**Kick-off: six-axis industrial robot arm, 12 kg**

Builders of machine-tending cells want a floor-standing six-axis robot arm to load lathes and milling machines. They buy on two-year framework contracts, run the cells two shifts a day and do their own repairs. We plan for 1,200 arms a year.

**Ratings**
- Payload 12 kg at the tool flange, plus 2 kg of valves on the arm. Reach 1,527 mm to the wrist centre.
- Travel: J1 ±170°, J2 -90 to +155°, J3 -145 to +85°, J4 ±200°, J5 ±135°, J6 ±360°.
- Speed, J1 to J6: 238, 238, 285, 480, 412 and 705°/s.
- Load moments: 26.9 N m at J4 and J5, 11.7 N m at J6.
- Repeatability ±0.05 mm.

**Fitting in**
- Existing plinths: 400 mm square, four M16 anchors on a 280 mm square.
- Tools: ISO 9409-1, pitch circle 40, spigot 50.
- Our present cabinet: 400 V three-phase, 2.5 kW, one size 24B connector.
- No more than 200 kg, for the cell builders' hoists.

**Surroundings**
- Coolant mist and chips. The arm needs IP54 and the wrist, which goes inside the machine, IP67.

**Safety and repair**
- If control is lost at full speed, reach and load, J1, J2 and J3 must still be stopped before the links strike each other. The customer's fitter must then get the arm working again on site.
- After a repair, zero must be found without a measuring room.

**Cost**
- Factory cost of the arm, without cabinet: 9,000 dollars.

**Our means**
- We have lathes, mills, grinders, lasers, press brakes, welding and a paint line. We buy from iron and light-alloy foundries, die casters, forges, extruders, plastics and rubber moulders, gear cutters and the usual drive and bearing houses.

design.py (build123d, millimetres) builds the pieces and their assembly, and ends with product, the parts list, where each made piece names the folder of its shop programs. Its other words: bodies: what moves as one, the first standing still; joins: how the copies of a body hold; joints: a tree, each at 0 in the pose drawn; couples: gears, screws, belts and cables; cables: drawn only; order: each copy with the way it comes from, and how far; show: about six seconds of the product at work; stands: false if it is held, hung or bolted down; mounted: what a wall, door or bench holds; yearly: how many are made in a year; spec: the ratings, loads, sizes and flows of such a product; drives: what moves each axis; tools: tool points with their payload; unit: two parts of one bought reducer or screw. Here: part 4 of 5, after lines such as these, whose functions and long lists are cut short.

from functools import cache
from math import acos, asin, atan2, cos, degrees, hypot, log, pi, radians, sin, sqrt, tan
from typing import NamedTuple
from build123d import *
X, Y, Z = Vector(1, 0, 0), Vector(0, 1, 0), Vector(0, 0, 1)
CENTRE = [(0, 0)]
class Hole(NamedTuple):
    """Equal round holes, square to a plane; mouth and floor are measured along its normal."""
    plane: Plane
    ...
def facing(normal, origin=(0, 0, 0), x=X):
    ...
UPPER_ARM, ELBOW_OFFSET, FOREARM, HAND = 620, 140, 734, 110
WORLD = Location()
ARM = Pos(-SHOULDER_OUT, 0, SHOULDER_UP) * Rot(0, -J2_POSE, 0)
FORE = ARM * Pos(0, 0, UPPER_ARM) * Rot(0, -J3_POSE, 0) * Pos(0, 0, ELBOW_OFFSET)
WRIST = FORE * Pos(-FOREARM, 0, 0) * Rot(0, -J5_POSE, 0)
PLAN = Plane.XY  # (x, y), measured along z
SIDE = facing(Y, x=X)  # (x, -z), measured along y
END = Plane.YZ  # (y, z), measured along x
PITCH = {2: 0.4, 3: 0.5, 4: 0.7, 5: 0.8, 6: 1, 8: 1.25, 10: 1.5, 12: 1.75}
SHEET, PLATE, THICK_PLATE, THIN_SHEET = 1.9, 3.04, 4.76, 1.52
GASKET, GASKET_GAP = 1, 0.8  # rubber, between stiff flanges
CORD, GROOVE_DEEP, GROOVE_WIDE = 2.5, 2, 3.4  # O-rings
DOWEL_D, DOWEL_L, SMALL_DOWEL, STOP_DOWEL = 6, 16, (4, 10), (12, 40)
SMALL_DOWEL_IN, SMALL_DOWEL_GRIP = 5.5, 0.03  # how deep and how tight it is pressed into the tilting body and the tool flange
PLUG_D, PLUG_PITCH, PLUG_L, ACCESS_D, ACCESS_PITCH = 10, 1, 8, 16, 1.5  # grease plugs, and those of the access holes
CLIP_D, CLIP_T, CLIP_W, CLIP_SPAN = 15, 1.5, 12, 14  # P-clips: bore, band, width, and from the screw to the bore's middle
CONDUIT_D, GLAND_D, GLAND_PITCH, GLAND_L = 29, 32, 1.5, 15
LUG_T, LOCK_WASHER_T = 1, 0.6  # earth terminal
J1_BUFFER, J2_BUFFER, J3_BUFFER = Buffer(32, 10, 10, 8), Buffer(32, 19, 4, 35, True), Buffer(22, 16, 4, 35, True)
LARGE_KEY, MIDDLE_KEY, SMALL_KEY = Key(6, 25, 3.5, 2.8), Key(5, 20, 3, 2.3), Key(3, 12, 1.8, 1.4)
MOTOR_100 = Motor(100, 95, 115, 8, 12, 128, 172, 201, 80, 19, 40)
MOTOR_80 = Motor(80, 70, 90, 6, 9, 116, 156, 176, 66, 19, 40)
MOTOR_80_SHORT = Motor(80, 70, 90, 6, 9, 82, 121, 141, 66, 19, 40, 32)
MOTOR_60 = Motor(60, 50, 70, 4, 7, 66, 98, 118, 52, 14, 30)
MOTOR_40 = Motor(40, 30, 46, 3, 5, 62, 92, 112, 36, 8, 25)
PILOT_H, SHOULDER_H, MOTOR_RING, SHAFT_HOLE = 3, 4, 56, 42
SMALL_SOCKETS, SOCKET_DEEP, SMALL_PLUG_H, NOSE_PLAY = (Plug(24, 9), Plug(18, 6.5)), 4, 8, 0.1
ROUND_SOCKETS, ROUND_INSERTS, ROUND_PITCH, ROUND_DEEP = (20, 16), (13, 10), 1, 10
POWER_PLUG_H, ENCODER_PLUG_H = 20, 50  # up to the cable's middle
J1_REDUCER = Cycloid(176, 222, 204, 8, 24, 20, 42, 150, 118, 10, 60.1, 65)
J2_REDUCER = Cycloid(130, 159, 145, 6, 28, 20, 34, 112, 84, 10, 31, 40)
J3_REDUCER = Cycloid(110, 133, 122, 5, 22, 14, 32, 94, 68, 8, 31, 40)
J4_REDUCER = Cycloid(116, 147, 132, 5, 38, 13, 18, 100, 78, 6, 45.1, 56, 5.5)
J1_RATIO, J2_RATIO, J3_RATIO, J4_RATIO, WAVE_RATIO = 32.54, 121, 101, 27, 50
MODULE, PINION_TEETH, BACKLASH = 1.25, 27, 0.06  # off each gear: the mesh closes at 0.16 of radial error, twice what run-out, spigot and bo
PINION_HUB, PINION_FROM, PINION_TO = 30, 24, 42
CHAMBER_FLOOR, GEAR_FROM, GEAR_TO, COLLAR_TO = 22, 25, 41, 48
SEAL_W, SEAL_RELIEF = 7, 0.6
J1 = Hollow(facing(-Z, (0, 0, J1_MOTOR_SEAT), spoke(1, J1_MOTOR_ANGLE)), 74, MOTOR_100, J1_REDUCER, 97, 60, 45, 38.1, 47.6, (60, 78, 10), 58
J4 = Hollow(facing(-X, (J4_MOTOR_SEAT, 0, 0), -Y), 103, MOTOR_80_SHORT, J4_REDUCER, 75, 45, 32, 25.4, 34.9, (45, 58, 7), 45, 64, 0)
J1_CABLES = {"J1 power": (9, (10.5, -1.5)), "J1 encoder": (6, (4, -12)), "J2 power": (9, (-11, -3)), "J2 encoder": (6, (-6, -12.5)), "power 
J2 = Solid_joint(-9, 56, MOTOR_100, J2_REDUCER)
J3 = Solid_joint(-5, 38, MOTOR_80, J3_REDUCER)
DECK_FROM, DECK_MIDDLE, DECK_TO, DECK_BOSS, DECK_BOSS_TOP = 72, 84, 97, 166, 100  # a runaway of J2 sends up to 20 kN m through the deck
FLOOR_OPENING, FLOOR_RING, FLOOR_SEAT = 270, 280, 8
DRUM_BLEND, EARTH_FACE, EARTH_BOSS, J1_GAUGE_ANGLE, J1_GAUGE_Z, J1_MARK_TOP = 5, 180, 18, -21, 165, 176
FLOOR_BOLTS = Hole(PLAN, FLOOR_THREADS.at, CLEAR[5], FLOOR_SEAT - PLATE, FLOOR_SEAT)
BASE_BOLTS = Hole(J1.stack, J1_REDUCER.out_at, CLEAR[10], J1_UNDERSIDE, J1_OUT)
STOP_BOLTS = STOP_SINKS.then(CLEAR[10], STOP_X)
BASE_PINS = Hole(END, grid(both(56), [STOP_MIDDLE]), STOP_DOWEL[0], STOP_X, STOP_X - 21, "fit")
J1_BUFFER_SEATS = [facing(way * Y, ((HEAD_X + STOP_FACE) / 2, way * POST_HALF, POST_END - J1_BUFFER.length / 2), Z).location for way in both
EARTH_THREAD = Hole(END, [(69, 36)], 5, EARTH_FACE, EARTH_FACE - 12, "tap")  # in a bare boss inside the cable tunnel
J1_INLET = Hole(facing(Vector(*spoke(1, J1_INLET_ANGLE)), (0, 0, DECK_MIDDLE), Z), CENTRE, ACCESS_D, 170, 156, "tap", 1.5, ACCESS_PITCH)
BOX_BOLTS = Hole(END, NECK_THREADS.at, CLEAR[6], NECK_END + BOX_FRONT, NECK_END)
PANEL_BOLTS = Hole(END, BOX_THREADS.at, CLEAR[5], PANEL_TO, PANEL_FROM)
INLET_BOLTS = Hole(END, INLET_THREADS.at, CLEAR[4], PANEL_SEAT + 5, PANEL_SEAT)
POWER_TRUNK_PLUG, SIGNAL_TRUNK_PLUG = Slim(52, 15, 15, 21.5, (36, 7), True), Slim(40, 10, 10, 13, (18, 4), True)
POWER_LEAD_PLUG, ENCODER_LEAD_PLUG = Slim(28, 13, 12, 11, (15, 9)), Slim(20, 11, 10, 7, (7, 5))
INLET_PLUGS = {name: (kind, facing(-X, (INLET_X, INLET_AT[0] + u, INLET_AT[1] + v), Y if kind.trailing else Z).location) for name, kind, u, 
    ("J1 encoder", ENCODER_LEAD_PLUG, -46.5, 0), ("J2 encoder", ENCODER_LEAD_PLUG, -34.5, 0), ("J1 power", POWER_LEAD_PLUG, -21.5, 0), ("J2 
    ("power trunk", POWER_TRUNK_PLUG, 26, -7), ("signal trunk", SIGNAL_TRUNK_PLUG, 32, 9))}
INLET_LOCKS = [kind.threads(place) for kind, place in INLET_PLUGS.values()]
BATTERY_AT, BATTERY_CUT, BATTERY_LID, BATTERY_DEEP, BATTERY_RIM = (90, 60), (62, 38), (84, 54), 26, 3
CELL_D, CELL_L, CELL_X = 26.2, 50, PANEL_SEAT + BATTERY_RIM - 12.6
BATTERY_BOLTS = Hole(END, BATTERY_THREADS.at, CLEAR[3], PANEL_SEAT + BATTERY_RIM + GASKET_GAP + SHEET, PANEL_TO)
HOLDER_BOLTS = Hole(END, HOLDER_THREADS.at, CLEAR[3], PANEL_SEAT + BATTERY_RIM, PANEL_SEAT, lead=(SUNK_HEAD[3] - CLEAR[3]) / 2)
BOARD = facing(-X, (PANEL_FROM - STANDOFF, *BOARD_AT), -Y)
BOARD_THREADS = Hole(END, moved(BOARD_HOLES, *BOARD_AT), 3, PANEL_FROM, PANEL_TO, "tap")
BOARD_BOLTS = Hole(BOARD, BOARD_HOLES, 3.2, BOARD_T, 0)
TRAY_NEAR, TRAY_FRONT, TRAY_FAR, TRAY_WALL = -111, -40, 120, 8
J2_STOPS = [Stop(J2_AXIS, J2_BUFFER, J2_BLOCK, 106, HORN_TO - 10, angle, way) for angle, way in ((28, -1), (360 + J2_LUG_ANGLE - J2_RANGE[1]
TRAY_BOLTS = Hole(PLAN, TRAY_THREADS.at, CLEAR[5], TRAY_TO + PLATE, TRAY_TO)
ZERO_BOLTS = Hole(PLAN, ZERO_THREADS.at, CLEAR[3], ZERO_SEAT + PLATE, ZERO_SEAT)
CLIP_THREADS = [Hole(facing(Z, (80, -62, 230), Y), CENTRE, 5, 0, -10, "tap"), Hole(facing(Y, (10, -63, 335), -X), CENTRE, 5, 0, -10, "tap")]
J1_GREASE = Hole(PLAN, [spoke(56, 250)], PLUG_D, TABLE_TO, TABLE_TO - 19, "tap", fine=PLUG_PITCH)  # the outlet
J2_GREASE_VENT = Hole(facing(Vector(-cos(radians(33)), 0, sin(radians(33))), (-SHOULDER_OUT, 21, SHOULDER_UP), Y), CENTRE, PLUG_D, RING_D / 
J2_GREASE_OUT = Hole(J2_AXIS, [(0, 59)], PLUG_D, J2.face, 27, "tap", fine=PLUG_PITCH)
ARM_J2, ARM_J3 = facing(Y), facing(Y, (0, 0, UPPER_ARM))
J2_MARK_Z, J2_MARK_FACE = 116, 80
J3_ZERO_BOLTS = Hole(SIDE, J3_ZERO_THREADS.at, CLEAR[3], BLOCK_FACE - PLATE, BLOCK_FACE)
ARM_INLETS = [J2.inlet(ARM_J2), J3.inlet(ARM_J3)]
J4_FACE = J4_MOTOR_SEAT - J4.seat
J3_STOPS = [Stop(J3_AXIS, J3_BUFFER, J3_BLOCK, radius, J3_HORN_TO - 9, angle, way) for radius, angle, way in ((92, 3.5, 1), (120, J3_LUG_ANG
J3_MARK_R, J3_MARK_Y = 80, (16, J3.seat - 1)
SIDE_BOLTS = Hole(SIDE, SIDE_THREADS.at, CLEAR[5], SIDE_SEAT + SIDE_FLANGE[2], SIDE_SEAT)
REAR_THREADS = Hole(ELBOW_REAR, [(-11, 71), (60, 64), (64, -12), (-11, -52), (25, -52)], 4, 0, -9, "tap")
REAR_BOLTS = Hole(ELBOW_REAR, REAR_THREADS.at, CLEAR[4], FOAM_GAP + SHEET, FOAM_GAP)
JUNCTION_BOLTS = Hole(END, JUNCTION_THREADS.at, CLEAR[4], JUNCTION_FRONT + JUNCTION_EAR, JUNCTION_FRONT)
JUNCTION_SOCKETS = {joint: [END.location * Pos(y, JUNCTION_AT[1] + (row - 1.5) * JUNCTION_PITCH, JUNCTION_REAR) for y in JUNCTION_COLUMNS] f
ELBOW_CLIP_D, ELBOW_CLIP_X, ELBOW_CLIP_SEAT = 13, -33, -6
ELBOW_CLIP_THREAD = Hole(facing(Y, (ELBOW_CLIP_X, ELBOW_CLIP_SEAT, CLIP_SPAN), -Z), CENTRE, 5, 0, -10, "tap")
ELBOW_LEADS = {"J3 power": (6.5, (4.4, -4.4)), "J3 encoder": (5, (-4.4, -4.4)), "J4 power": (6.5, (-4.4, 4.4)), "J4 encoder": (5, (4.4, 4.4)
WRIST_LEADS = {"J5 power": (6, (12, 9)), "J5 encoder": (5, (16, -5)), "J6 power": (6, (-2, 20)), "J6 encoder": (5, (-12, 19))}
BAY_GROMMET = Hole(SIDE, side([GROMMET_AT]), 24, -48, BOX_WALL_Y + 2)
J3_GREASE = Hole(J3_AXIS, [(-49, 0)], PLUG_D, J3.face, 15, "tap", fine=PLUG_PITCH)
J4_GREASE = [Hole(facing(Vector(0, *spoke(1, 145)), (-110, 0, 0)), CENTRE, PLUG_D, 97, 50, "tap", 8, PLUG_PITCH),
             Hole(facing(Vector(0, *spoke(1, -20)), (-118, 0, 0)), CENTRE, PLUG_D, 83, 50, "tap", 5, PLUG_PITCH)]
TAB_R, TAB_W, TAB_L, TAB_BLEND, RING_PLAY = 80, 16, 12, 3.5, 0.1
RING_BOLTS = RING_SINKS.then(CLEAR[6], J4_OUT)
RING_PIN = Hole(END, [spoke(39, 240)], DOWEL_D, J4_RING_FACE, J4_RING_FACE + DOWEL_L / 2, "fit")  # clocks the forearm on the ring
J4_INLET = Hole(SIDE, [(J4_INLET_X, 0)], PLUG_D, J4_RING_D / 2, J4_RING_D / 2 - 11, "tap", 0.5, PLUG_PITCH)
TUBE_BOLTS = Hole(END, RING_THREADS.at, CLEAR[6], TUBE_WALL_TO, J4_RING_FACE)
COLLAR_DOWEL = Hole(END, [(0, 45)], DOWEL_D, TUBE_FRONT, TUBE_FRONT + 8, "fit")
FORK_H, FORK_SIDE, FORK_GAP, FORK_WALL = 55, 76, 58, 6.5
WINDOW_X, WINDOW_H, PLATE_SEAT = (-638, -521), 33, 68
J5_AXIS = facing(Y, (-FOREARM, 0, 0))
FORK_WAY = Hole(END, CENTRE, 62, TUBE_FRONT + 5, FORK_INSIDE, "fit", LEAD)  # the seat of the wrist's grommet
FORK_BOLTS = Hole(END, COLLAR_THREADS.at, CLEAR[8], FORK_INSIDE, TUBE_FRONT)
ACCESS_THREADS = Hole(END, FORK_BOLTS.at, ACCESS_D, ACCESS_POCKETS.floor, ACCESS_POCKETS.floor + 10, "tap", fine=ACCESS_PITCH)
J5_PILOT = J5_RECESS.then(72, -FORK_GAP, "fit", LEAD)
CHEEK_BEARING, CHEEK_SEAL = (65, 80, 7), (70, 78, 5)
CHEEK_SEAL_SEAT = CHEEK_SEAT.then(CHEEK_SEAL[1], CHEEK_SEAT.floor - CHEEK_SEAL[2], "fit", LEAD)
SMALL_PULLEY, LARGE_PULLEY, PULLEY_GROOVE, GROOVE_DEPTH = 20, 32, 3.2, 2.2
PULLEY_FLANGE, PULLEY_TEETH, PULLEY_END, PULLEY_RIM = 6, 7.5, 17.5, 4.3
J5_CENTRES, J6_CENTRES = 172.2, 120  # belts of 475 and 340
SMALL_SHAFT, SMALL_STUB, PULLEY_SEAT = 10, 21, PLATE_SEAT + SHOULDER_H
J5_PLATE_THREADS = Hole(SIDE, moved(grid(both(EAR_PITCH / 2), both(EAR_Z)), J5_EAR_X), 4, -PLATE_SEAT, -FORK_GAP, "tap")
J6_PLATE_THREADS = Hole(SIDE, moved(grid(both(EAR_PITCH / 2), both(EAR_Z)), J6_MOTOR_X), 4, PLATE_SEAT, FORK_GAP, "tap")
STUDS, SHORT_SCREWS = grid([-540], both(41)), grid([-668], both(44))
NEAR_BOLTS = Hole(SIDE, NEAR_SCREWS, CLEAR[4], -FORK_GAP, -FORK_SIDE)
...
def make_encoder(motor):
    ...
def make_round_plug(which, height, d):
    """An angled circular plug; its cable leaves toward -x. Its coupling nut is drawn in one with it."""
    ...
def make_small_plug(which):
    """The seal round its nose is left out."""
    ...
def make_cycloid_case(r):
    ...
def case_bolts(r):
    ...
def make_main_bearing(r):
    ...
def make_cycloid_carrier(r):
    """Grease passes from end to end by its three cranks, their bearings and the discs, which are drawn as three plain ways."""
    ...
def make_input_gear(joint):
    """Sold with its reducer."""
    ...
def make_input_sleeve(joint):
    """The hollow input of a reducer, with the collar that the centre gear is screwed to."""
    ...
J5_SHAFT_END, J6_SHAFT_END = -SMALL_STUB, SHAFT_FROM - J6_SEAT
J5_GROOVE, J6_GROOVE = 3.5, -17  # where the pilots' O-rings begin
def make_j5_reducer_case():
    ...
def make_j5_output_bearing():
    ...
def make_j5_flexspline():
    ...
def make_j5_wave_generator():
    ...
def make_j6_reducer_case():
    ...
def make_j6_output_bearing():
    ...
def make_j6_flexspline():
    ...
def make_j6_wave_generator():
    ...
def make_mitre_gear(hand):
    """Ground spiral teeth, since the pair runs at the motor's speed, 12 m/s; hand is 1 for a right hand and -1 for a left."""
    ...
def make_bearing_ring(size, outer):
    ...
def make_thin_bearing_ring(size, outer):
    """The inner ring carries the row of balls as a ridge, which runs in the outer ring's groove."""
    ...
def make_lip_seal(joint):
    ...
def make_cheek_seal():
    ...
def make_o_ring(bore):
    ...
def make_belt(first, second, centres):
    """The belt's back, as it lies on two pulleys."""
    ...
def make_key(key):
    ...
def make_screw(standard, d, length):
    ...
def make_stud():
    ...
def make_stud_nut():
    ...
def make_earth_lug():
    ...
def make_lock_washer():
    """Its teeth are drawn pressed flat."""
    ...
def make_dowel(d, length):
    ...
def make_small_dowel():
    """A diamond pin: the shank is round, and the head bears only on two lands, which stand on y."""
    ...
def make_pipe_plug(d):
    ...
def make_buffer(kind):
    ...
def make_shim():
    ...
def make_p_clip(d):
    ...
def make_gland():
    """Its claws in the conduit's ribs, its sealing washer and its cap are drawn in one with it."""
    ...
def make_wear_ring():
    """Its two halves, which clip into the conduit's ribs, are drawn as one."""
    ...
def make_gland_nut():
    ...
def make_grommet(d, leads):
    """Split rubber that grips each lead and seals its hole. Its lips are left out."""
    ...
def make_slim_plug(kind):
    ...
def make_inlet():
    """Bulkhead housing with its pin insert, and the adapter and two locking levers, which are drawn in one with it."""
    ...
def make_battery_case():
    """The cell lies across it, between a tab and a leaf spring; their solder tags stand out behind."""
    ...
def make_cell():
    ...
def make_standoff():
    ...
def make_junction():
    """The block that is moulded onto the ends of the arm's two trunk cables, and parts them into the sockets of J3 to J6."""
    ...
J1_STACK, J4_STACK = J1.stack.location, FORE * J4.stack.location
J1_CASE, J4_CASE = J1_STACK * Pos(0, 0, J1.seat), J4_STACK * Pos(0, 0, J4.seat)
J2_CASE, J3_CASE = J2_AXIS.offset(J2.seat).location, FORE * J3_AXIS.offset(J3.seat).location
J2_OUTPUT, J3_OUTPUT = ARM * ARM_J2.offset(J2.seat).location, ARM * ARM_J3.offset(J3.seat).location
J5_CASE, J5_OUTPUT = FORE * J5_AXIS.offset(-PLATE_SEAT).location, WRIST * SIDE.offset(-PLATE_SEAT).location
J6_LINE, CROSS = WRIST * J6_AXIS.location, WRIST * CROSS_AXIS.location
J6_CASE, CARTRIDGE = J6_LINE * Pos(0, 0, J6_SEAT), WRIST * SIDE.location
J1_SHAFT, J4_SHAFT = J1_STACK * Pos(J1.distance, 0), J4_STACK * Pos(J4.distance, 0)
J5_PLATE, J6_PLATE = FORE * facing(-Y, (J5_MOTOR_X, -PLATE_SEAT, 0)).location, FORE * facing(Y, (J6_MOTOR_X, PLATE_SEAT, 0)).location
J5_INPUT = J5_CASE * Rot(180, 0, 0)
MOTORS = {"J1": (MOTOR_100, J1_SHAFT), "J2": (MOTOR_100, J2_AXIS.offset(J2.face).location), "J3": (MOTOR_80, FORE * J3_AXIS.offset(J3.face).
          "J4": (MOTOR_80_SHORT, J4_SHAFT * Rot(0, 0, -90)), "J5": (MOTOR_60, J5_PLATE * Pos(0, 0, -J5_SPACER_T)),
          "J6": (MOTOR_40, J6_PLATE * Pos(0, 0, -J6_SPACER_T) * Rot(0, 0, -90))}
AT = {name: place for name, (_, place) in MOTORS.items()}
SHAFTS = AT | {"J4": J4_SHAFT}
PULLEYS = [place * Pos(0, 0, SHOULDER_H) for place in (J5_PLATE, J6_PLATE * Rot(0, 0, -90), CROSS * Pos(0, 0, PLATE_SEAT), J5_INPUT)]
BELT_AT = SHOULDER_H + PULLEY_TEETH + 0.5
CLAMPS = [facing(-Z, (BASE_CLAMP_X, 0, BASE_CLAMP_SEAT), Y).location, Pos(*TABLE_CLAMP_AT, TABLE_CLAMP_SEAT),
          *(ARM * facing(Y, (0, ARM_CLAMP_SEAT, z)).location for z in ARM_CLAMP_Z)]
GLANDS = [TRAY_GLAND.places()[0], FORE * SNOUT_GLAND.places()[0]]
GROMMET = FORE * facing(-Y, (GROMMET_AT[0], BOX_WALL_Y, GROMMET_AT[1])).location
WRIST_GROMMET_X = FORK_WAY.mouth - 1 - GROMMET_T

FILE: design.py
CLIPS, ELBOW_CLIP = [seat.places()[0] for seat in CLIP_THREADS], FORE * ELBOW_CLIP_THREAD.places()[0]
EARTH_SEAT = facing(X, END.from_local_coords((*EARTH_THREAD.at[0], EARTH_FACE)), Z).location
SOCKETS = {name: [place * s for s in motor.sockets] for name, (motor, place) in MOTORS.items()}
SMALL_MOTORS = ("J3", "J4", "J5", "J6")
LEAD_SOCKETS = [[FORE * place for place in row] for row in JUNCTION_SOCKETS.values()]
BUFFERS = {"J1": (J1_BUFFER, J1_BUFFER_SEATS), "J2": (J2_BUFFER, [stop.pad_seat for stop in J2_STOPS]), "J3": (J3_BUFFER, [FORE * stop.pad_seat for stop in J3_STOPS])}
CRUSH_SEATS = {"J2": [stop.seat for stop in J2_STOPS], "J3": [FORE * stop.seat for stop in J3_STOPS]}
SCALES = [ARM * facing(-Y, (0, J2_MARK_FACE, J2_MARK_Z)).location, FORE * facing(-Z, (0, sum(J3_MARK_Y) / 2, -ELBOW_OFFSET - J3_MARK_R)).location,
          FORE * facing(-Y, (J4_FACE + TAB_L / 2, -TAB_R, 0), -Z).location]
WEAR_RING_AT, WEAR_RING_WAY = (2, 212, 596), (0, 1, 0.5)  # on the conduit, where it leaves the upper arm


def key_place(shaft, d, key, middle):
    return shaft * Pos(d / 2 - key.sunk, 0, middle)


def o_ring_place(case):
    return case * Pos(0, 0, -8 - GROOVE_WIDE / 2)


def face_ring_place(case, r):
    return case * Pos(0, 0, r.out - GROOVE_DEEP / 2)


def spots(frame, hole, lift=0):
    return [frame * place for place in hole.places(lift)]


def end_of(frame, z, way=1):
    """A screw in the end of a shaft."""
    return spots(frame, Hole(PLAN, CENTRE, 0, z, z - way))


def buffer_screws(joint):
    kind, seats = BUFFERS[joint]
    return [place for seat in seats for place in spots(seat, kind.bolts)]


def plug_screws(*rows):
    return [place for row in rows for seat, kind in zip(row, SMALL_SOCKETS) for place in spots(seat, kind.bolts)]


CAP, BUTTON, SUNK = "ISO4762", "ISO7380", "ISO10642"
# name: standard, thread, length, body, places. Cap screws are of class 12.9 and button heads of 10.9.
# All but those of the battery cover, the plugs and the earth, which has lock washers, go in with thread locker, which also seals the threads that pass a wall. No join says so
# The bolted faces of the fork's collar, the J5 output and the bearing seat go together with flange sealant, which keeps water from their screws' holes
SCREWS = {
    "Bottom screw": (BUTTON, 5, 10, "base", spots(WORLD, FLOOR_BOLTS)),
    "Box screw": (CAP, 6, 16, "base", spots(WORLD, BOX_BOLTS)),
    "Earth screw": (CAP, 5, 12, "base", spots(WORLD, EARTH_THREAD, LUG_T + 2 * LOCK_WASHER_T)),
    "Panel screw": (BUTTON, 5, 12, "base", spots(WORLD, PANEL_BOLTS)),
    "Inlet screw": (CAP, 4, 10, "base", spots(WORLD, INLET_BOLTS)),
    "Inlet plug screw": (CAP, 2, 8, "base", [place for kind, seat in INLET_PLUGS.values() for place in spots(seat, kind.bolts)]),
    "Holder screw": (SUNK, 3, 8, "base", spots(WORLD, HOLDER_BOLTS)),
    "Battery screw": (BUTTON, 3, 12, "base", spots(WORLD, BATTERY_BOLTS)),
    "Board screw": (CAP, 3, 6, "base", spots(WORLD, BOARD_BOLTS)),
    "Stop screw": (CAP, 10, 25, "base", spots(WORLD, STOP_BOLTS)),
    **{f"{joint} buffer screw": (SUNK if BUFFERS[joint][0].flush else BUTTON, 3, BUFFERS[joint][0].screw, body, buffer_screws(joint)) for joint, body in zip(BUFFERS, ("base", "turntable", "elbow"))},
    **{f"{joint} plug screw": (CAP, 2, 8, body, plug_screws(SOCKETS[joint])) for joint, body in zip(SMALL_MOTORS, ("elbow", "elbow", "forearm", "forearm"))},
    "Base clamp screw": (CAP, 5, 10, "base", spots(CLAMPS[0], CLAMP_BOLTS)),
    "J1 output screw": (CAP, 10, 40, "base", spots(WORLD, BASE_BOLTS)),
    "J1 case screw": (CAP, 8, 35, "turntable", spots(J1_CASE, case_bolts(J1_REDUCER))),
    "J1 gear screw": (CAP, 4, 18, "J1 input", spots(J1_STACK, J1.gear_bolts)),
    "J1 pinion screw": (BUTTON, 6, 16, "J1 rotor", end_of(J1_SHAFT, PINION_TO + PLATE)),
    "J1 motor screw": (CAP, 8, 22, "turntable", spots(AT["J1"], MOTOR_100.bolts)),
    "J2 motor screw": (CAP, 8, 22, "turntable", spots(AT["J2"], MOTOR_100.bolts)),
    "J2 input screw": (CAP, 6, 50, "J2 rotor", end_of(AT["J2"], J2.input_sink.floor)),
    "J2 case screw": (CAP, 6, 35, "turntable", spots(J2_CASE, case_bolts(J2_REDUCER))),
    "Tray screw": (BUTTON, 5, 10, "turntable", spots(WORLD, TRAY_BOLTS)),
    "Table clamp screw": (CAP, 5, 10, "turntable", spots(CLAMPS[1], CLAMP_BOLTS)),
    "J1 clip screw": (CAP, 5, 10, "turntable", spots(WORLD, CLIP_THREADS[0], CLIP_T)),
    "J2 clip screw": (CAP, 5, 10, "turntable", spots(WORLD, CLIP_THREADS[1], CLIP_T)),
    "J2 zero screw": (BUTTON, 3, 8, "turntable", spots(WORLD, ZERO_BOLTS)),
    "J2 output screw": (CAP, 10, 30, "upper arm", spots(ARM, J2.arm_side(ARM_J2)[2])),
    "J3 output screw": (CAP, 8, 30, "upper arm", spots(ARM, J3.arm_side(ARM_J3)[2])),
    "Arm clamp screw": (CAP, 5, 10, "upper arm", spots(CLAMPS[2], CLAMP_BOLTS) + spots(CLAMPS[3], CLAMP_BOLTS)),
    "J3 zero screw": (BUTTON, 3, 8, "upper arm", spots(ARM, J3_ZERO_BOLTS)),
    "J3 case screw": (CAP, 5, 25, "elbow", spots(J3_CASE, case_bolts(J3_REDUCER))),
    "J3 input screw": (CAP, 6, 25, "J3 rotor", end_of(AT["J3"], J3.input_sink.floor)),
    "J3 motor screw": (CAP, 6, 20, "elbow", spots(AT["J3"], MOTOR_80.bolts)),
    "J4 motor screw": (CAP, 6, 20, "elbow", spots(AT["J4"], MOTOR_80_SHORT.bolts)),
    "J4 case screw": (CAP, 5, 20, "elbow", spots(J4_CASE, case_bolts(J4_REDUCER))),
    "J4 gear screw": (CAP, 4, 18, "J4 input", spots(J4_STACK, J4.gear_bolts)),
    "J4 pinion screw": (BUTTON, 6, 16, "J4 rotor", end_of(J4_SHAFT, PINION_TO + PLATE)),
    "Side cover screw": (BUTTON, 5, 12, "elbow", spots(FORE, SIDE_BOLTS)),
    "Rear cover screw": (BUTTON, 4, 10, "elbow", spots(FORE, REAR_BOLTS)),
    "Junction screw": (CAP, 4, 12, "elbow", spots(FORE, JUNCTION_BOLTS)),
    "Lead plug screw": (CAP, 2, 8, "elbow", plug_screws(*LEAD_SOCKETS)),
    "Elbow clip screw": (CAP, 5, 10, "elbow", spots(FORE, ELBOW_CLIP_THREAD, CLIP_T)),
    "J4 output screw": (CAP, 6, 20, "forearm", spots(FORE, RING_BOLTS)),
    "Forearm screw": (CAP, 6, 25, "forearm", spots(FORE, TUBE_BOLTS)),
    "Fork screw": (CAP, 8, 35, "forearm", spots(FORE, FORK_BOLTS)),
    "J5 case screw": (CAP, 4, 12, "forearm", spots(J5_CASE, J5_CASE_BOLTS)),
    "J5 motor screw": (CAP, 4, 22, "forearm", spots(AT["J5"], MOTOR_60.bolts)),
    "J6 motor screw": (CAP, 3, 14, "forearm", spots(AT["J6"], MOTOR_40.bolts)),
    "J5 plate screw": (BUTTON, 4, 12, "forearm", spots(FORE, J5_PLATE_THREADS, THICK_PLATE)),
    "J6 plate screw": (BUTTON, 4, 12, "forearm", spots(FORE, J6_PLATE_THREADS, THICK_PLATE)),
    "Near cover screw": (BUTTON, 4, 25, "forearm", spots(FORE, NEAR_BOLTS._replace(at=SHORT_SCREWS))),
    "Far cover screw": (CAP, 4, 20, "forearm", spots(FORE, FAR_BOLTS)),
    "J5 drive screw": (BUTTON, 4, 10, "J5 rotor", end_of(PULLEYS[0], PULLEY_END + THIN_SHEET)),
    "J6 drive screw": (BUTTON, 3, 10, "J6 rotor", end_of(PULLEYS[1], PULLEY_END + THIN_SHEET)),
    "Cross pulley screw": (BUTTON, 4, 10, "cross shaft", end_of(PULLEYS[2], PULLEY_END + THIN_SHEET)),
    "J5 pulley screw": (BUTTON, 4, 10, "J5 input", end_of(PULLEYS[3], PULLEY_END + THIN_SHEET)),
    "Cross gear screw": (BUTTON, 4, 10, "cross shaft", end_of(CROSS, MITRE_FRONT - THIN_SHEET, -1)),
    "J6 gear screw": (BUTTON, 4, 10, "J6 input", end_of(J6_LINE, MITRE_FRONT - THIN_SHEET, -1)),
    "J5 output screw": (CAP, 5, 16, "tilting body", spots(WRIST, BODY_BOLTS)),
    "Cartridge screw": (BUTTON, 4, 30, "tilting body", spots(CARTRIDGE, CAP_BOLTS)),
    "J6 case screw": (CAP, 4, 25, "tilting body", spots(J6_CASE, J6_CASE_BOLTS)),
    "Flange screw": (CAP, 3, 10, "flange", spots(J6_LINE, FLANGE_BOLTS)),
}
GREASE_PLUGS = [*spots(WORLD, J1_GREASE), *spots(WORLD, J2_GREASE_VENT, -3), *spots(WORLD, J2_GREASE_OUT),
                *(place for frame, holes in ((FORE, [J3_GREASE, *J4_GREASE]), (WRIST, BODY_GREASE), (ARM, ARM_INLETS), (FORE, [J4_INLET]))
                  for hole in holes for place in spots(frame, hole, -hole.lead))]
ACCESS_PLUGS = [*spots(FORE, ACCESS_THREADS), *spots(WORLD, J1_INLET, -J1_INLET.lead)]
DOWELS = [*(output * Pos(*r.dowel_at[0], r.out - DOWEL_L / 2) for output, r in ((J1_CASE, J1_REDUCER), (J2_OUTPUT, J2_REDUCER), (J3_OUTPUT, J3_REDUCER), (J4_CASE, J4_REDUCER))),
          *spots(FORE, COLLAR_DOWEL, -DOWEL_L / 2), *spots(FORE, RING_PIN, -DOWEL_L / 2)]
SMALL_DOWELS = [place * Rot(0, 0, hole.way * degrees(atan2(v, u))) for frame, hole in ((WRIST, BODY_PIN), (J6_LINE, FLANGE_PIN))
                for place, (u, v) in zip(spots(frame, hole, -SMALL_DOWEL_IN), hole.at)]  # relieved along the radius
MOTOR_KEYS = {j: key_place(SHAFTS[j], motor.shaft, motor.key, (SHOULDER_H + motor.out) / 2) for j, (motor, _) in MOTORS.items()}
SMALL_KEYS = [MOTOR_KEYS["J6"], *(key_place(pulley, SMALL_SHAFT, SMALL_KEY, PULLEY_KEY_AT - PULLEY_SEAT) for pulley in PULLEYS[2:]),
              key_place(CROSS, SMALL_SHAFT, SMALL_KEY, GEAR_KEY_AT), key_place(J6_LINE, SMALL_SHAFT, SMALL_KEY, GEAR_KEY_AT)]
SHIMS = [*spots(FORE, NEAR_THREADS), *spots(FORE, FAR_THREADS), *spots(FORE, REAR_THREADS)]


def screws(name):
    standard, d, length, _, places = SCREWS[name]
    return [place * make_screw(standard, d, length) for place in places]


def each(places, piece):
    return [place * piece for place in places]


def on_inlet(kind):
    return each([place for plug, place in INLET_PLUGS.values() if plug is kind], make_slim_plug(kind))


if __name__ == "__main__":
    large_motor = [make(MOTOR_100) for make in (make_motor, make_rotor, make_brake, make_encoder)]
    assembly = Compound(children=[
        WORLD * make_base(),  # Base-1
        Pos(0, 0, FLOOR_SEAT + GROOVE_DEEP / 2) * make_o_ring(FLOOR_RING),  # Bottom O-ring-1
        WORLD * make_bottom_plate(),  # Bottom plate-1
        WORLD * make_neck_gasket(),  # Neck gasket-1
        WORLD * make_connector_box(),  # Connector box-1
        EARTH_SEAT * Pos(0, 0, LOCK_WASHER_T) * make_earth_lug(),  # Earth lug-1
        *each([EARTH_SEAT, EARTH_SEAT * Pos(0, 0, LOCK_WASHER_T + LUG_T)], make_lock_washer()),  # Lock washer
        WORLD * make_panel_gasket(),  # Panel gasket-1
        WORLD * make_connector_plate(),  # Connector plate-1
        WORLD * make_inlet_gasket(),  # Inlet gasket-1
        *each([WORLD, Pos(GASKET_GAP + BATTERY_RIM, 0, 0)], make_battery_gasket()),  # Battery gasket
        WORLD * make_inlet(),  # Harness inlet-1
        *on_inlet(POWER_TRUNK_PLUG),  # Power trunk plug
        *on_inlet(SIGNAL_TRUNK_PLUG),  # Signal trunk plug
        *on_inlet(POWER_LEAD_PLUG),  # Inlet power plug
        *on_inlet(ENCODER_LEAD_PLUG),  # Inlet encoder plug
        WORLD * make_battery_case(),  # Battery case-1
        facing(Y, (CELL_X, BATTERY_AT[0] - CELL_L / 2, BATTERY_AT[1])).location * make_cell(),  # Cell-1
        WORLD * make_battery_cover(),  # Battery cover-1
        BOARD.location * make_battery_board(),  # Battery board-1

        *each(BOARD_THREADS.places(), make_standoff()),  # Standoff
        WORLD * make_j1_stop(),  # J1 stop-1
        *each(spots(WORLD, BASE_PINS, BASE_PINS.floor - BASE_PINS.mouth), make_dowel(*STOP_DOWEL)),  # Stop dowel
        *each(CLAMPS, make_cable_clamp()),  # Cable clamp
        CLAMPS[0] * make_base_liner(),  # Base liner-1
        CLAMPS[1] * make_table_liner(),  # Table liner-1
        *each(CLAMPS[2:], make_conduit_liner()),  # Conduit liner
        J1_STACK * make_j1_cable_tube(),  # J1 cable tube-1
        WORLD * make_cable_bush(),  # Cable bush-1
        Pos(0, 0, DECK_MIDDLE) * make_grommet(J1.tube_bore, J1_CABLES),  # Base grommet-1
        WORLD * make_turntable(),  # Turntable-1
        *each(CLIPS, make_p_clip(CLIP_D)),  # P-clip
        WORLD * make_tray_cover(),  # Tray cover-1
        WORLD * make_j2_zero_plate(),  # J2 zero plate-1
        J1_CASE * make_cycloid_case(J1_REDUCER),  # J1 reducer case-1
        *each([J1_CASE * Pos(0, 0, z) for z in J1_REDUCER.races], make_main_bearing(J1_REDUCER)),  # J1 main bearing
        J1_CASE * make_cycloid_carrier(J1_REDUCER),  # J1 reducer carrier-1
        J1_STACK * make_input_sleeve(J1),  # J1 reducer input-1
        o_ring_place(J1_CASE) * make_o_ring(J1_REDUCER.pilot - 2 * GROOVE_DEEP),  # J1 O-ring-1
        face_ring_place(J1_CASE, J1_REDUCER) * make_o_ring(J1_REDUCER.face_ring),  # J1 output O-ring-1
        J1_STACK * make_j1_centre_gear(),  # J1 centre gear-1
        J1_STACK * Pos(0, 0, CHAMBER_FLOOR - J1.bearing[2]) * make_thin_bearing_ring(J1.bearing, False),  # J1 gear bearing inner-1
        J1_STACK * Pos(0, 0, CHAMBER_FLOOR - J1.bearing[2]) * make_thin_bearing_ring(J1.bearing, True),  # J1 gear bearing outer-1
        J1_STACK * Pos(0, 0, J1.seal_floor) * make_lip_seal(J1),  # J1 lip seal-1
        *each([J1_SHAFT, J4_SHAFT], make_pinion()),  # Pinion
        *each([shaft * Pos(0, 0, PINION_TO) for shaft in (J1_SHAFT, J4_SHAFT)], make_pinion_washer()),  # Pinion washer
        AT["J1"] * large_motor[0],  # J1 motor stator-1
        AT["J1"] * large_motor[1],  # J1 motor rotor-1
        AT["J1"] * large_motor[2],  # J1 motor brake-1
        AT["J1"] * large_motor[3],  # J1 motor encoder-1
        AT["J2"] * large_motor[0],  # J2 motor stator-1
        AT["J2"] * large_motor[1],  # J2 motor rotor-1
        AT["J2"] * large_motor[2],  # J2 motor brake-1
        AT["J2"] * large_motor[3],  # J2 motor encoder-1
        *each([SOCKETS[j][0] for j in ("J1", "J2")], make_round_plug(0, POWER_PLUG_H, 24)),  # Power plug
        *each([SOCKETS[j][1] for j in ("J1", "J2")], make_round_plug(1, ENCODER_PLUG_H, 25)),  # Encoder plug
        J2_CASE * make_cycloid_case(J2_REDUCER),  # J2 reducer case-1
        *each([J2_CASE * Pos(0, 0, z) for z in J2_REDUCER.races], make_main_bearing(J2_REDUCER)),  # J2 main bearing
        J2_OUTPUT * make_cycloid_carrier(J2_REDUCER),  # J2 reducer carrier-1
        AT["J2"] * make_input_gear(J2),  # J2 reducer input-1
        o_ring_place(J2_CASE) * make_o_ring(J2_REDUCER.pilot - 2 * GROOVE_DEEP),  # J2 O-ring-1
        face_ring_place(J2_CASE, J2_REDUCER) * make_o_ring(J2_REDUCER.face_ring),  # J2 output O-ring-1
        ARM * make_upper_arm(),  # Upper arm-1
        ARM * Plane(WEAR_RING_AT, z_dir=WEAR_RING_WAY).location * make_wear_ring(),  # Wear ring-1
        *each(SCALES, make_zero_scale()),  # Zero scale
        ARM * make_j3_zero_plate(),  # J3 zero plate-1
        FORE * make_elbow_housing(),  # Elbow housing-1
        FORE * make_rear_gasket(),  # Rear gasket-1
        FORE * make_side_gasket(),  # Side gasket-1
        FORE * make_elbow_rear_cover(),  # Elbow rear cover-1
        FORE * make_elbow_side_cover(),  # Elbow side cover-1
        FORE * make_junction(),  # Harness junction-1
        *each([row[0] for row in LEAD_SOCKETS], make_small_plug(0)),  # Power lead plug
        *each([row[1] for row in LEAD_SOCKETS], make_small_plug(1)),  # Encoder lead plug
        ELBOW_CLIP * make_p_clip(ELBOW_CLIP_D),  # Elbow clip-1
        GROMMET * make_grommet(BAY_GROMMET.d, ELBOW_LEADS),  # Elbow grommet-1
        J3_CASE * make_cycloid_case(J3_REDUCER),  # J3 reducer case-1
        *each([J3_CASE * Pos(0, 0, z) for z in J3_REDUCER.races], make_main_bearing(J3_REDUCER)),  # J3 main bearing
        J3_OUTPUT * make_cycloid_carrier(J3_REDUCER),  # J3 reducer carrier-1
        AT["J3"] * make_input_gear(J3),  # J3 reducer input-1
        o_ring_place(J3_CASE) * make_o_ring(J3_REDUCER.pilot - 2 * GROOVE_DEEP),  # J3 O-ring-1
        face_ring_place(J3_CASE, J3_REDUCER) * make_o_ring(J3_REDUCER.face_ring),  # J3 output O-ring-1
        AT["J3"] * make_motor(MOTOR_80),  # J3 motor stator-1
        AT["J3"] * make_rotor(MOTOR_80),  # J3 motor rotor-1
        AT["J3"] * make_brake(MOTOR_80),  # J3 motor brake-1
        AT["J3"] * make_encoder(MOTOR_80),  # J3 motor encoder-1
        AT["J4"] * make_motor(MOTOR_80_SHORT),  # J4 motor stator-1
        J4_SHAFT * make_rotor(MOTOR_80_SHORT),  # J4 motor rotor-1
        AT["J4"] * make_brake(MOTOR_80_SHORT),  # J4 motor brake-1
        AT["J4"] * make_encoder(MOTOR_80_SHORT),  # J4 motor encoder-1
        J4_CASE * make_cycloid_case(J4_REDUCER),  # J4 reducer case-1
        *each([J4_CASE * Pos(0, 0, z) for z in J4_REDUCER.races], make_main_bearing(J4_REDUCER)),  # J4 main bearing
        J4_CASE * make_cycloid_carrier(J4_REDUCER),  # J4 reducer carrier-1
        J4_STACK * make_input_sleeve(J4),  # J4 reducer input-1
        o_ring_place(J4_CASE) * make_o_ring(J4_REDUCER.pilot - 2 * GROOVE_DEEP),  # J4 O-ring-1
        face_ring_place(J4_CASE, J4_REDUCER) * make_o_ring(J4_REDUCER.face_ring),  # J4 output O-ring-1
        J4_STACK * make_j4_centre_gear(),  # J4 centre gear-1
        J4_STACK * Pos(0, 0, CHAMBER_FLOOR - J4.bearing[2]) * make_thin_bearing_ring(J4.bearing, False),  # J4 gear bearing inner-1
        J4_STACK * Pos(0, 0, CHAMBER_FLOOR - J4.bearing[2]) * make_thin_bearing_ring(J4.bearing, True),  # J4 gear bearing outer-1
        J4_STACK * Pos(0, 0, J4.seal_floor) * make_lip_seal(J4),  # J4 lip seal-1
        J4_STACK * make_j4_cable_tube(),  # J4 cable tube-1
        FORE * make_j4_ring(),  # J4 ring-1
        FORE * make_forearm_tube(),  # Forearm tube-1
        FORE * make_wrist_fork(),  # Wrist fork-1
        *each(ACCESS_PLUGS, make_pipe_plug(ACCESS_D)),  # Access plug
        FORE * END.offset(WRIST_GROMMET_X).location * make_grommet(FORK_WAY.d, WRIST_LEADS),  # Wrist grommet-1
        FORE * make_near_cover(),  # Near cover-1
        FORE * make_far_cover(),  # Far cover-1
        FORE * facing(-Y, (0, -FORK_SIDE, 0)).location * make_near_gasket(),  # Near gasket-1
        FORE * SIDE.offset(FORK_SIDE).location * make_far_gasket(),  # Far gasket-1
        *each(SHIMS, make_shim()),  # Cover shim
        J5_PLATE * make_j5_motor_plate(),  # J5 motor plate-1
        J6_PLATE * make_j6_motor_plate(),  # J6 motor plate-1
        AT["J5"] * make_j5_motor_spacer(),  # J5 motor spacer-1
        AT["J6"] * make_j6_motor_spacer(),  # J6 motor spacer-1
        AT["J5"] * make_motor(MOTOR_60),  # J5 motor stator-1
        AT["J5"] * make_rotor(MOTOR_60),  # J5 motor rotor-1
        AT["J5"] * make_brake(MOTOR_60),  # J5 motor brake-1
        AT["J5"] * make_encoder(MOTOR_60),  # J5 motor encoder-1
        AT["J6"] * make_motor(MOTOR_40),  # J6 motor stator-1
        AT["J6"] * make_rotor(MOTOR_40),  # J6 motor rotor-1
        AT["J6"] * make_brake(MOTOR_40),  # J6 motor brake-1
        AT["J6"] * make_encoder(MOTOR_40),  # J6 motor encoder-1
        *each([SOCKETS[j][0] for j in SMALL_MOTORS], make_small_plug(0)),  # Motor plug
        *each([SOCKETS[j][1] for j in SMALL_MOTORS], make_small_plug(1)),  # Signal plug
        PULLEYS[0] * make_j5_motor_pulley(),  # J5 motor pulley-1
        PULLEYS[1] * make_j6_motor_pulley(),  # J6 motor pulley-1
        PULLEYS[2] * make_small_pulley(),  # Small pulley-1
        PULLEYS[3] * make_large_pulley(),  # Large pulley-1
        *each([pulley * Pos(0, 0, PULLEY_END) for pulley in PULLEYS[::2]], make_small_pulley_flange()),  # Small pulley flange
        PULLEYS[1] * Pos(0, 0, PULLEY_END) * make_j6_pulley_flange(),  # J6 pulley flange-1
        PULLEYS[3] * Pos(0, 0, PULLEY_END) * make_large_pulley_flange(),  # Large pulley flange-1
        J5_INPUT * Pos(0, 0, BELT_AT) * make_belt(LARGE_PULLEY, SMALL_PULLEY, J5_CENTRES),  # J5 belt-1
        FORE * J5_AXIS.offset(PLATE_SEAT + BELT_AT).location * make_belt(SMALL_PULLEY, SMALL_PULLEY, J6_CENTRES),  # J6 belt-1
        J5_CASE * make_j5_reducer_case(),  # J5 reducer case-1
        J5_CASE * make_j5_output_bearing(),  # J5 output bearing-1
        J5_OUTPUT * make_j5_flexspline(),  # J5 flexspline-1
        J5_CASE * make_j5_wave_generator(),  # J5 wave generator-1
        J5_CASE * Pos(0, 0, J5_GROOVE + GROOVE_WIDE / 2) * make_o_ring(J5_PILOT.d - 2 * GROOVE_DEEP),  # J5 O-ring-1
        WRIST * make_tilting_body(),  # Tilting body-1
        CARTRIDGE * make_bearing_seat(),  # Bearing seat-1
        CARTRIDGE * Pos(0, 0, SEAT_GROOVE + GROOVE_WIDE / 2) * make_o_ring(SEAT_PILOT.d - 2 * GROOVE_DEEP),  # Seat O-ring-1
        CARTRIDGE * make_bearing_cap(),  # Bearing cap-1
        FORE * J5_AXIS.offset(CHEEK_SEAL_SEAT.floor).location * make_cheek_seal(),  # Cheek seal-1
        CARTRIDGE * Pos(0, 0, SEAT_COLLAR_TO) * make_thin_bearing_ring(CHEEK_BEARING, False),  # Cheek bearing inner-1
        CARTRIDGE * Pos(0, 0, SEAT_COLLAR_TO) * make_thin_bearing_ring(CHEEK_BEARING, True),  # Cheek bearing outer-1
        *each([CROSS * Pos(0, 0, z) for z in SHAFT_BEARINGS_AT], make_bearing_ring(SHAFT_BEARING, False)),  # Shaft bearing inner
        *each([CROSS * Pos(0, 0, z) for z in SHAFT_BEARINGS_AT], make_bearing_ring(SHAFT_BEARING, True)),  # Shaft bearing outer
        CROSS * Pos(0, 0, SHAFT_BEARINGS_AT[1] - SPACER_L) * make_inner_spacer(),  # Inner spacer-1
        CROSS * Pos(0, 0, SHAFT_BEARINGS_AT[1] - SPACER_L) * make_outer_spacer(),  # Outer spacer-1
        CROSS * make_cross_shaft(),  # Cross shaft-1
        CROSS * make_mitre_gear(1),  # Mitre gear-1
        J6_LINE * make_mitre_gear(-1),  # Left mitre gear-1
        *each([line * Pos(0, 0, MITRE_BACK) for line in (CROSS, J6_LINE)], make_gear_spacer()),  # Gear spacer
        *each([line * Pos(0, 0, MITRE_FRONT - THIN_SHEET) for line in (CROSS, J6_LINE)], make_gear_washer()),  # Gear washer
        J6_LINE * Pos(0, 0, NOSE_END) * make_shim_ring(),  # Shim ring-1
        J6_CASE * make_j6_reducer_case(),  # J6 reducer case-1
        J6_CASE * make_j6_output_bearing(),  # J6 output bearing-1
        J6_CASE * make_j6_flexspline(),  # J6 flexspline-1
        J6_CASE * make_j6_wave_generator(),  # J6 wave generator-1
        J6_CASE * Pos(0, 0, J6_GROOVE + GROOVE_WIDE / 2) * make_o_ring(NOSE_PILOT.d - 2 * GROOVE_DEEP),  # J6 O-ring-1
        J6_LINE * make_tool_flange(),  # Tool flange-1
        *each([AT[j] * Pos(0, 0, PILOT_H + 0.1 - GROOVE_DEEP / 2) for j in ("J1", "J2", "J3", "J4")], make_o_ring(MOTOR_RING)),  # Motor O-ring
        *each([MOTOR_KEYS[j] for j in ("J1", "J2", "J3", "J4")], make_key(LARGE_KEY)),  # Large key
        MOTOR_KEYS["J5"] * make_key(MIDDLE_KEY),  # Middle key-1
        *each(SMALL_KEYS, make_key(SMALL_KEY)),  # Small key
        *each(DOWELS, make_dowel(DOWEL_D, DOWEL_L)),  # Dowel
        *each(SMALL_DOWELS, make_small_dowel()),  # Small dowel
        *each(GREASE_PLUGS, make_pipe_plug(PLUG_D)),  # Grease plug
        *each(BUFFERS["J1"][1], make_buffer(J1_BUFFER)),  # Buffer
        *each(BUFFERS["J2"][1], make_buffer(J2_BUFFER)),  # J2 buffer
        *each(BUFFERS["J3"][1], make_buffer(J3_BUFFER)),  # J3 buffer
        *each(CRUSH_SEATS["J2"], make_j2_crush_block()),  # J2 crush block
        *each(CRUSH_SEATS["J3"], make_j3_crush_block()),  # J3 crush block
        *each(GLANDS, make_gland()),  # Conduit gland
        GLANDS[0] * Pos(0, 0, -TRAY_WALL - 5) * make_gland_nut(),  # Gland nut-1
        *screws("Bottom screw"),  # Bottom screw
        *screws("Box screw"),  # Box screw
        *screws("Earth screw"),  # Earth screw
        *screws("Panel screw"),  # Panel screw
        *screws("Inlet screw"),  # Inlet screw
        *screws("Inlet plug screw"),  # Inlet plug screw
        *screws("Holder screw"),  # Holder screw
        *screws("Battery screw"),  # Battery screw
        *screws("Board screw"),  # Board screw
        *screws("Stop screw"),  # Stop screw
        *screws("J1 buffer screw"),  # J1 buffer screw
        *screws("J2 buffer screw"),  # J2 buffer screw
        *screws("J3 buffer screw"),  # J3 buffer screw
        *screws("J3 plug screw"),  # J3 plug screw
        *screws("J4 plug screw"),  # J4 plug screw
        *screws("J5 plug screw"),  # J5 plug screw
        *screws("J6 plug screw"),  # J6 plug screw
        *screws("Base clamp screw"),  # Base clamp screw
        *screws("J1 output screw"),  # J1 output screw
        *screws("J1 case screw"),  # J1 case screw
        *screws("J1 gear screw"),  # J1 gear screw
        *screws("J1 pinion screw"),  # J1 pinion screw
        *screws("J1 motor screw"),  # J1 motor screw
        *screws("J2 motor screw"),  # J2 motor screw
        *screws("J2 input screw"),  # J2 input screw
        *screws("J2 case screw"),  # J2 case screw
        *screws("Tray screw"),  # Tray screw
        *screws("Table clamp screw"),  # Table clamp screw
        *screws("J1 clip screw"),  # J1 clip screw
        *screws("J2 clip screw"),  # J2 clip screw
        *screws("J2 zero screw"),  # J2 zero screw
        *screws("J2 output screw"),  # J2 output screw
        *screws("J3 output screw"),  # J3 output screw
        *screws("Arm clamp screw"),  # Arm clamp screw
        *screws("J3 zero screw"),  # J3 zero screw
        *screws("J3 case screw"),  # J3 case screw
        *screws("J3 input screw"),  # J3 input screw
        *screws("J3 motor screw"),  # J3 motor screw
        *screws("J4 motor screw"),  # J4 motor screw
        *screws("J4 case screw"),  # J4 case screw
        *screws("J4 gear screw"),  # J4 gear screw
        *screws("J4 pinion screw"),  # J4 pinion screw
        *screws("Side cover screw"),  # Side cover screw
        *screws("Rear cover screw"),  # Rear cover screw
        *screws("Junction screw"),  # Junction screw
        *screws("Lead plug screw"),  # Lead plug screw
        *screws("Elbow clip screw"),  # Elbow clip screw
        *screws("J4 output screw"),  # J4 output screw
        *screws("Forearm screw"),  # Forearm screw
        *screws("Fork screw"),  # Fork screw
        *screws("J5 case screw"),  # J5 case screw
        *screws("J5 motor screw"),  # J5 motor screw
        *screws("J6 motor screw"),  # J6 motor screw
        *screws("J5 plate screw"),  # J5 plate screw
        *screws("J6 plate screw"),  # J6 plate screw
        *screws("Near cover screw"),  # Near cover screw
        *each(spots(FORE, NEAR_THREADS._replace(at=STUDS), STUD_L - STUD_IN), make_stud()),  # Cover stud
        *each(spots(FORE, STUD_BOLTS), make_stud_nut()),  # Stud nut
        *screws("Far cover screw"),  # Far cover screw
        *screws("J5 drive screw"),  # J5 drive screw
        *screws("J6 drive screw"),  # J6 drive screw
        *screws("Cross pulley screw"),  # Cross pulley screw
        *screws("J5 pulley screw"),  # J5 pulley screw
        *screws("Cross gear screw"),  # Cross gear screw
        *screws("J6 gear screw"),  # J6 gear screw
        *screws("J5 output screw"),  # J5 output screw
        *screws("Cartridge screw"),  # Cartridge screw
        *screws("J6 case screw"),  # J6 case screw
        *screws("Flange screw"),  # Flange screw
    ])


# ================================================================ Product
WHITE, BLACK, STEEL, RUBBER = "white paint", "#2a2a2c paint", "steel", "black rubber"
ALLOY, CAST_ALLOY, SHEET_STEEL, STRONG_STEEL = "aluminium 6061-T6", "aluminium A356", "steel DC01", "structural steel S355"
MADE = {
    "Base": ("ductile iron", WHITE), "Bottom plate": (SHEET_STEEL, "zinc steel"), "Connector box": (CAST_ALLOY, WHITE),
    **{f"{place} gasket": ("rubber NBR", RUBBER) for place in ("Neck", "Panel", "Inlet", "Battery", "Side")},
    "Rear gasket": ("foam", RUBBER), "J1 stop": (STRONG_STEEL, "zinc steel"),
    "Connector plate": ("mild steel S235", WHITE), "Battery cover": (SHEET_STEEL, WHITE), "Battery board": ("FR4", "green plastic"), "Cable clamp": (SHEET_STEEL, "zinc steel"),
    "Turntable": ("ductile iron", WHITE), "Tray cover": (SHEET_STEEL, WHITE), "J2 zero plate": ("mild steel S235", BLACK),
    "J1 cable tube": ("steel C45", STEEL), "J4 cable tube": ("steel C45", STEEL),
    "J2 crush block": ("aluminium 1050-H14", "aluminium"), "J3 crush block": ("aluminium 1050-H14", "aluminium"), "Pinion washer": (STRONG_STEEL, STEEL),
    "Upper arm": ("ductile iron", WHITE), "J3 zero plate": (SHEET_STEEL, "zinc steel"),
    "Elbow housing": (CAST_ALLOY, WHITE), "Elbow rear cover": (SHEET_STEEL, WHITE), "Elbow side cover": (CAST_ALLOY, WHITE),
    "J4 ring": (ALLOY, WHITE), "Forearm tube": (CAST_ALLOY, WHITE), "Wrist fork": (CAST_ALLOY, WHITE), "Near cover": (CAST_ALLOY, WHITE), "Far cover": (CAST_ALLOY, WHITE),
    "Near gasket": ("foam", "light grey rubber"), "Far gasket": ("foam", "light grey rubber"),
    "J5 motor plate": ("mild steel S235", "zinc steel"), "J6 motor plate": ("mild steel S235", "zinc steel"),
    "Small pulley": (ALLOY, "aluminium"), "Large pulley": (ALLOY, "aluminium"), "Small pulley flange": (STRONG_STEEL, "zinc steel"), "Large pulley flange": (SHEET_STEEL, "zinc steel"),
    "Tilting body": (CAST_ALLOY, WHITE), "Bearing seat": ("steel C45", "nickel"), "Bearing cap": ("mild steel S235", "zinc steel"), "Inner spacer": ("steel C45", STEEL),
    "Outer spacer": ("steel C45", STEEL), "Cross shaft": ("alloy steel 42CrMo4", STEEL), "Gear washer": (STRONG_STEEL, STEEL),
    "Gear spacer": ("steel C45", STEEL),
    "Shim ring": (ALLOY, WHITE), "Tool flange": ("steel C45", "blackened steel"),
    **{f"{place} liner": ("rubber NBR", RUBBER) for place in ("Base", "Table", "Conduit")}, "Cable bush": ("acetal (POM)", "black plastic"), "Zero scale": ("stainless steel 304", STEEL),
    "J5 motor spacer": (ALLOY, "aluminium"), "J6 motor spacer": (ALLOY, "aluminium"), "J5 motor pulley": (ALLOY, "aluminium"), "J6 motor pulley": (ALLOY, "aluminium"),
    "J6 pulley flange": (SHEET_STEEL, "zinc steel"),
}


def threads(*holes):
    return [{"male": False, "d": h.d, "pitch": h.pitch, "from": h.plane.from_local_coords((u, v, h.mouth)), "to": h.plane.from_local_coords((u, v, h.floor))} for h in holes for u, v in h.at]


def thread(male, d, pitch, start, end):
    return {"male": male, "d": d, "pitch": pitch, "from": [0, 0, start], "to": [0, 0, end]}


def bought(name, grams, finish=STEEL, material="steel", tapped=()):
    return {"bought": name, "finish": finish, "material": material, "grams": grams} | ({"threads": list(tapped)} if tapped else {})


def servo(joint, rating, grams):
    motor = MOTORS[joint][0]
    name = f"{joint} AC servo motor, {motor.frame} frame, {rating}, with 24 V brake and multi-turn absolute encoder"
    power, signal = (threads(socket_thread(motor, which)) for which in (0, 1))
    in_frame, on_brake = (power, ()) if motor.outlet else ((), power)
    return {f"{joint} motor stator": bought(name, round(0.55 * grams), BLACK, "aluminium", in_frame), f"{joint} motor rotor": bought(name, round(0.22 * grams), tapped=threads(motor.end_thread)),
            f"{joint} motor brake": bought(name, round(0.19 * grams), BLACK, tapped=on_brake), f"{joint} motor encoder": bought(name, round(0.04 * grams), "#38383a paint", "aluminium", signal)}


def cycloid(joint, r, name, grams, tapped=()):
    share = 0.06 if tapped else 0.03
    return {f"{joint} reducer case": bought(name, round(0.35 * grams), "#dcdcdc paint"), f"{joint} main bearing": bought(name, round(0.04 * grams)),
            f"{joint} reducer carrier": bought(name, round((0.57 - share) * grams), tapped=threads(r.out_threads)), f"{joint} reducer input": bought(name, round(share * grams), tapped=tapped),
            f"{joint} O-ring": {"bought": f"ORING {r.pilot - 2 * GROOVE_DEEP}x{CORD}"}, f"{joint} output O-ring": {"bought": f"ORING {r.face_ring}x{CORD}"}}

def strain_wave(joint, name, grams, finish, output, end):
    return {f"{joint} reducer case": bought(name, round(0.45 * grams), finish), f"{joint} output bearing": bought(name, round(0.1 * grams), finish),
            f"{joint} flexspline": bought(name, round(0.32 * grams), finish, tapped=threads(output)),
            f"{joint} wave generator": bought(name, round(0.13 * grams), tapped=[thread(False, 4, PITCH[4], end, end + 12)])}


def ball_bearing(name, number, size, grams):
    sold = f"ball bearing {number}, {size[0]} x {size[1]} x {size[2]}"
    return {f"{name} inner": bought(sold, round(0.4 * grams)), f"{name} outer": bought(sold, round(0.6 * grams))}


PIECES = {
    **{name: {"folder": name.lower().replace(" ", "_"), "material": material, "finish": finish} for name, (material, finish) in MADE.items()},
    **{name: {"bought": f"{standard} M{d}x{length}"} for name, (standard, d, length, _, _) in SCREWS.items()},
    **servo("J1", "400 V 2 kW 6.4 N m", 6400), **servo("J2", "400 V 2 kW 6.4 N m", 6400), **servo("J3", "400 V 1 kW 3.2 N m", 3700),
    **servo("J4", "400 V 0.4 kW 1.3 N m", 2700), **servo("J5", "400 V 200 W 0.64 N m", 1400), **servo("J6", "400 V 150 W 0.48 N m", 750),
    **cycloid("J1", J1_REDUCER, f"hollow cycloidal reducer, size 50, ratio {J1_RATIO}", 13500, threads(J1.gear_threads)),
    **cycloid("J2", J2_REDUCER, f"cycloidal reducer with input gear, size 42, ratio {J2_RATIO}", 6500),
    **cycloid("J3", J3_REDUCER, f"cycloidal reducer with input gear, size 25, ratio {J3_RATIO}", 4000),
    **cycloid("J4", J4_REDUCER, f"hollow cycloidal reducer, size 10, ratio {J4_RATIO}", 4600, threads(J4.gear_threads)),
    **strain_wave("J5", f"sealed strain wave reducer with crossed roller bearing, size 20, ratio {WAVE_RATIO}", 1050, STEEL, J5_OUT_THREADS, J5_SHAFT_END),
    **strain_wave("J6", f"sealed strain wave reducer with crossed roller bearing, size 17, ratio {WAVE_RATIO}", 1150, "blackened steel", J6_OUT_THREADS, J6_SHAFT_END),
    **ball_bearing("J1 gear bearing", "6812", J1.bearing, 100), **ball_bearing("J4 gear bearing", "6809", J4.bearing, 40), **ball_bearing("Cheek bearing", "6713-2RS", CHEEK_BEARING, 70),
    "Shaft bearing inner": {"bought": "BEARING 6000"}, "Shaft bearing outer": {"bought": "BEARING 6000"},  # the sealed kind, 2RS, which closes the mitre gears' grease in
    "J1 lip seal": bought(f"radial shaft seal {J1.tube} x {J1.seal} x {SEAL_W}", 12, RUBBER, "rubber NBR"),
    "J4 lip seal": bought(f"radial shaft seal {J4.tube} x {J4.seal} x {SEAL_W}", 9, RUBBER, "rubber NBR"),
    "Cheek seal": bought(f"radial shaft seal {CHEEK_SEAL[0]} x {CHEEK_SEAL[1]} x {CHEEK_SEAL[2]}", 9, RUBBER, "rubber NBR"),
    "J5 O-ring": {"bought": f"ORING {J5_PILOT.d - 2 * GROOVE_DEEP}x{CORD}"}, "J6 O-ring": {"bought": f"ORING {NOSE_PILOT.d - 2 * GROOVE_DEEP}x{CORD}"}, "Motor O-ring": {"bought": f"ORING {MOTOR_RING}x{CORD}"},
    "J5 belt": bought("toothed belt HTD 475-5M-9", 17, RUBBER, "rubber CR"), "J6 belt": bought("toothed belt HTD 340-5M-9", 12, RUBBER, "rubber CR"),
    "Large key": bought("parallel key DIN 6885 A 6 x 6 x 25", 7), "Middle key": bought("parallel key DIN 6885 A 5 x 5 x 20", 4), "Small key": bought("parallel key DIN 6885 A 3 x 3 x 12", 1),
    "Dowel": {"bought": f"ISO2338 {DOWEL_D}x{DOWEL_L}"}, "Small dowel": bought(f"hardened diamond locating pin with a press-fit shank, {SMALL_DOWEL[0]} x {SMALL_DOWEL[1]}", 0.8),
    "Stop dowel": bought(f"hardened dowel pin ISO 8734 A {STOP_DOWEL[0]} x {STOP_DOWEL[1]}", 35),
    **{name: bought(f"ground {kind}, module {MODULE}, {teeth} teeth, case-hardened, ISO 1328 grade 5, {bore}", grams, material="case-hardening steel 16MnCr5")
       for name, kind, teeth, bore, grams in (("Pinion", "input gear for hollow cycloidal reducers", PINION_TEETH, f"bore {MOTOR_100.shaft} with keyway", 150),
                                              ("J1 centre gear", "centre gear for the hollow cycloidal reducer of size 50", J1.teeth, f"bore {J1.sleeve}", 1080),
                                              ("J4 centre gear", "centre gear for the hollow cycloidal reducer of size 10", J4.teeth, f"bore {J4.sleeve}", 660))},
    **{name: bought(f"ground spiral mitre gear, {hand} hand, module {MITRE_MODULE}, {MITRE_TEETH} teeth, case-hardened, bore {SMALL_SHAFT} with keyway", 85)
       for name, hand in (("Mitre gear", "right"), ("Left mitre gear", "left"))},
    "Seat O-ring": {"bought": f"ORING {SEAT_PILOT.d - 2 * GROOVE_DEEP}x{CORD}"},
    "Access plug": bought("hexagon socket pipe plug DIN 906 M16 x 1.5", 10, "zinc steel", tapped=[thread(True, ACCESS_D, ACCESS_PITCH, 0, -PLUG_L)]),
    "Grease plug": bought("hexagon socket pipe plug DIN 906 M10 x 1", 4, "zinc steel", tapped=[thread(True, PLUG_D, PLUG_PITCH, 0, -PLUG_L)]),
    **{name: bought(f"polyurethane stop pad on a steel back, 95 Shore A, {kind.length} x {kind.width} x {kind.thick}", grams, "#e4dfcc plastic", "TPU")
       for name, kind, grams in (("Buffer", J1_BUFFER, 10), ("J2 buffer", J2_BUFFER, 14), ("J3 buffer", J3_BUFFER, 8))},
    "Lock washer": bought("serrated lock washer DIN 6798 A 5.3", 0.3, "zinc steel"), "Wear ring": bought("conduit wear ring for NW23", 11, "black plastic", "PA6"),
    "Cover stud": {"bought": f"ROD M4x{STUD_L}"}, "Stud nut": {"bought": "ISO4032 M4"},
    "Cover shim": bought("shim washer DIN 988 4 x 8 x 1", 0.3), "Bottom O-ring": {"bought": f"ORING {FLOOR_RING}x{CORD}"},
    **{name: bought(f"rubber-lined cable clip DIN 3016, {d} x {CLIP_W}, for M5", 9, RUBBER) for name, d in (("P-clip", CLIP_D), ("Elbow clip", ELBOW_CLIP_D))},
    "Conduit gland": bought("conduit gland M32 for NW23", 30, "white plastic", "PA6", [thread(True, GLAND_D, GLAND_PITCH, 0, -GLAND_L)]),
    "Gland nut": bought("gland lock nut M32 x 1.5", 16, "nickel", "brass", [thread(False, GLAND_D, GLAND_PITCH, 5, 0)]),
    "Earth lug": bought("ring terminal DIN 46234 5-6, for the earth wire", 2, "tin", "copper"),
    "Base grommet": bought("split cable grommet with strain relief, 38 across, for six cables", 8, RUBBER, "rubber NBR"),
    "Elbow grommet": bought("split cable grommet with strain relief, 24 across, for four cables", 4, RUBBER, "rubber NBR"),
    "Wrist grommet": bought("split cable grommet with strain relief, 62 across, for four cables", 28, RUBBER, "rubber NBR"),
    **{name: bought(f"angled circular plug with coupling nut, M{d}, {kind}", grams, "black plastic", "PA6-GF30", [thread(True, d, ROUND_PITCH, 0, 2 - ROUND_DEEP)])
       for d, (name, kind, grams) in zip(ROUND_SOCKETS, (("Power plug", "6 poles, 500 V 20 A", 30), ("Encoder plug", "10 poles, shielded", 45)))},
    "Motor plug": bought("keyed motor plug, 6 poles, 500 V 10 A", 6, "black plastic", "PBT"),
    "Signal plug": bought("keyed encoder plug, 9 poles and shield, 50 V 1 A", 5, "black plastic", "PBT"),
    "Power lead plug": bought("keyed cable plug with pins, 6 poles, 500 V 10 A", 6, "black plastic", "PBT"),
    "Encoder lead plug": bought("keyed cable plug with pins, 9 poles and shield, 50 V 1 A", 5, "black plastic", "PBT"),
    "Harness inlet": bought("heavy-duty connector, size 24B bulkhead housing, 64 contacts, 500 V 16 A, with a plug-in adapter for six cables", 520, "#d8d8d8 paint", "aluminium", threads(*INLET_LOCKS)),
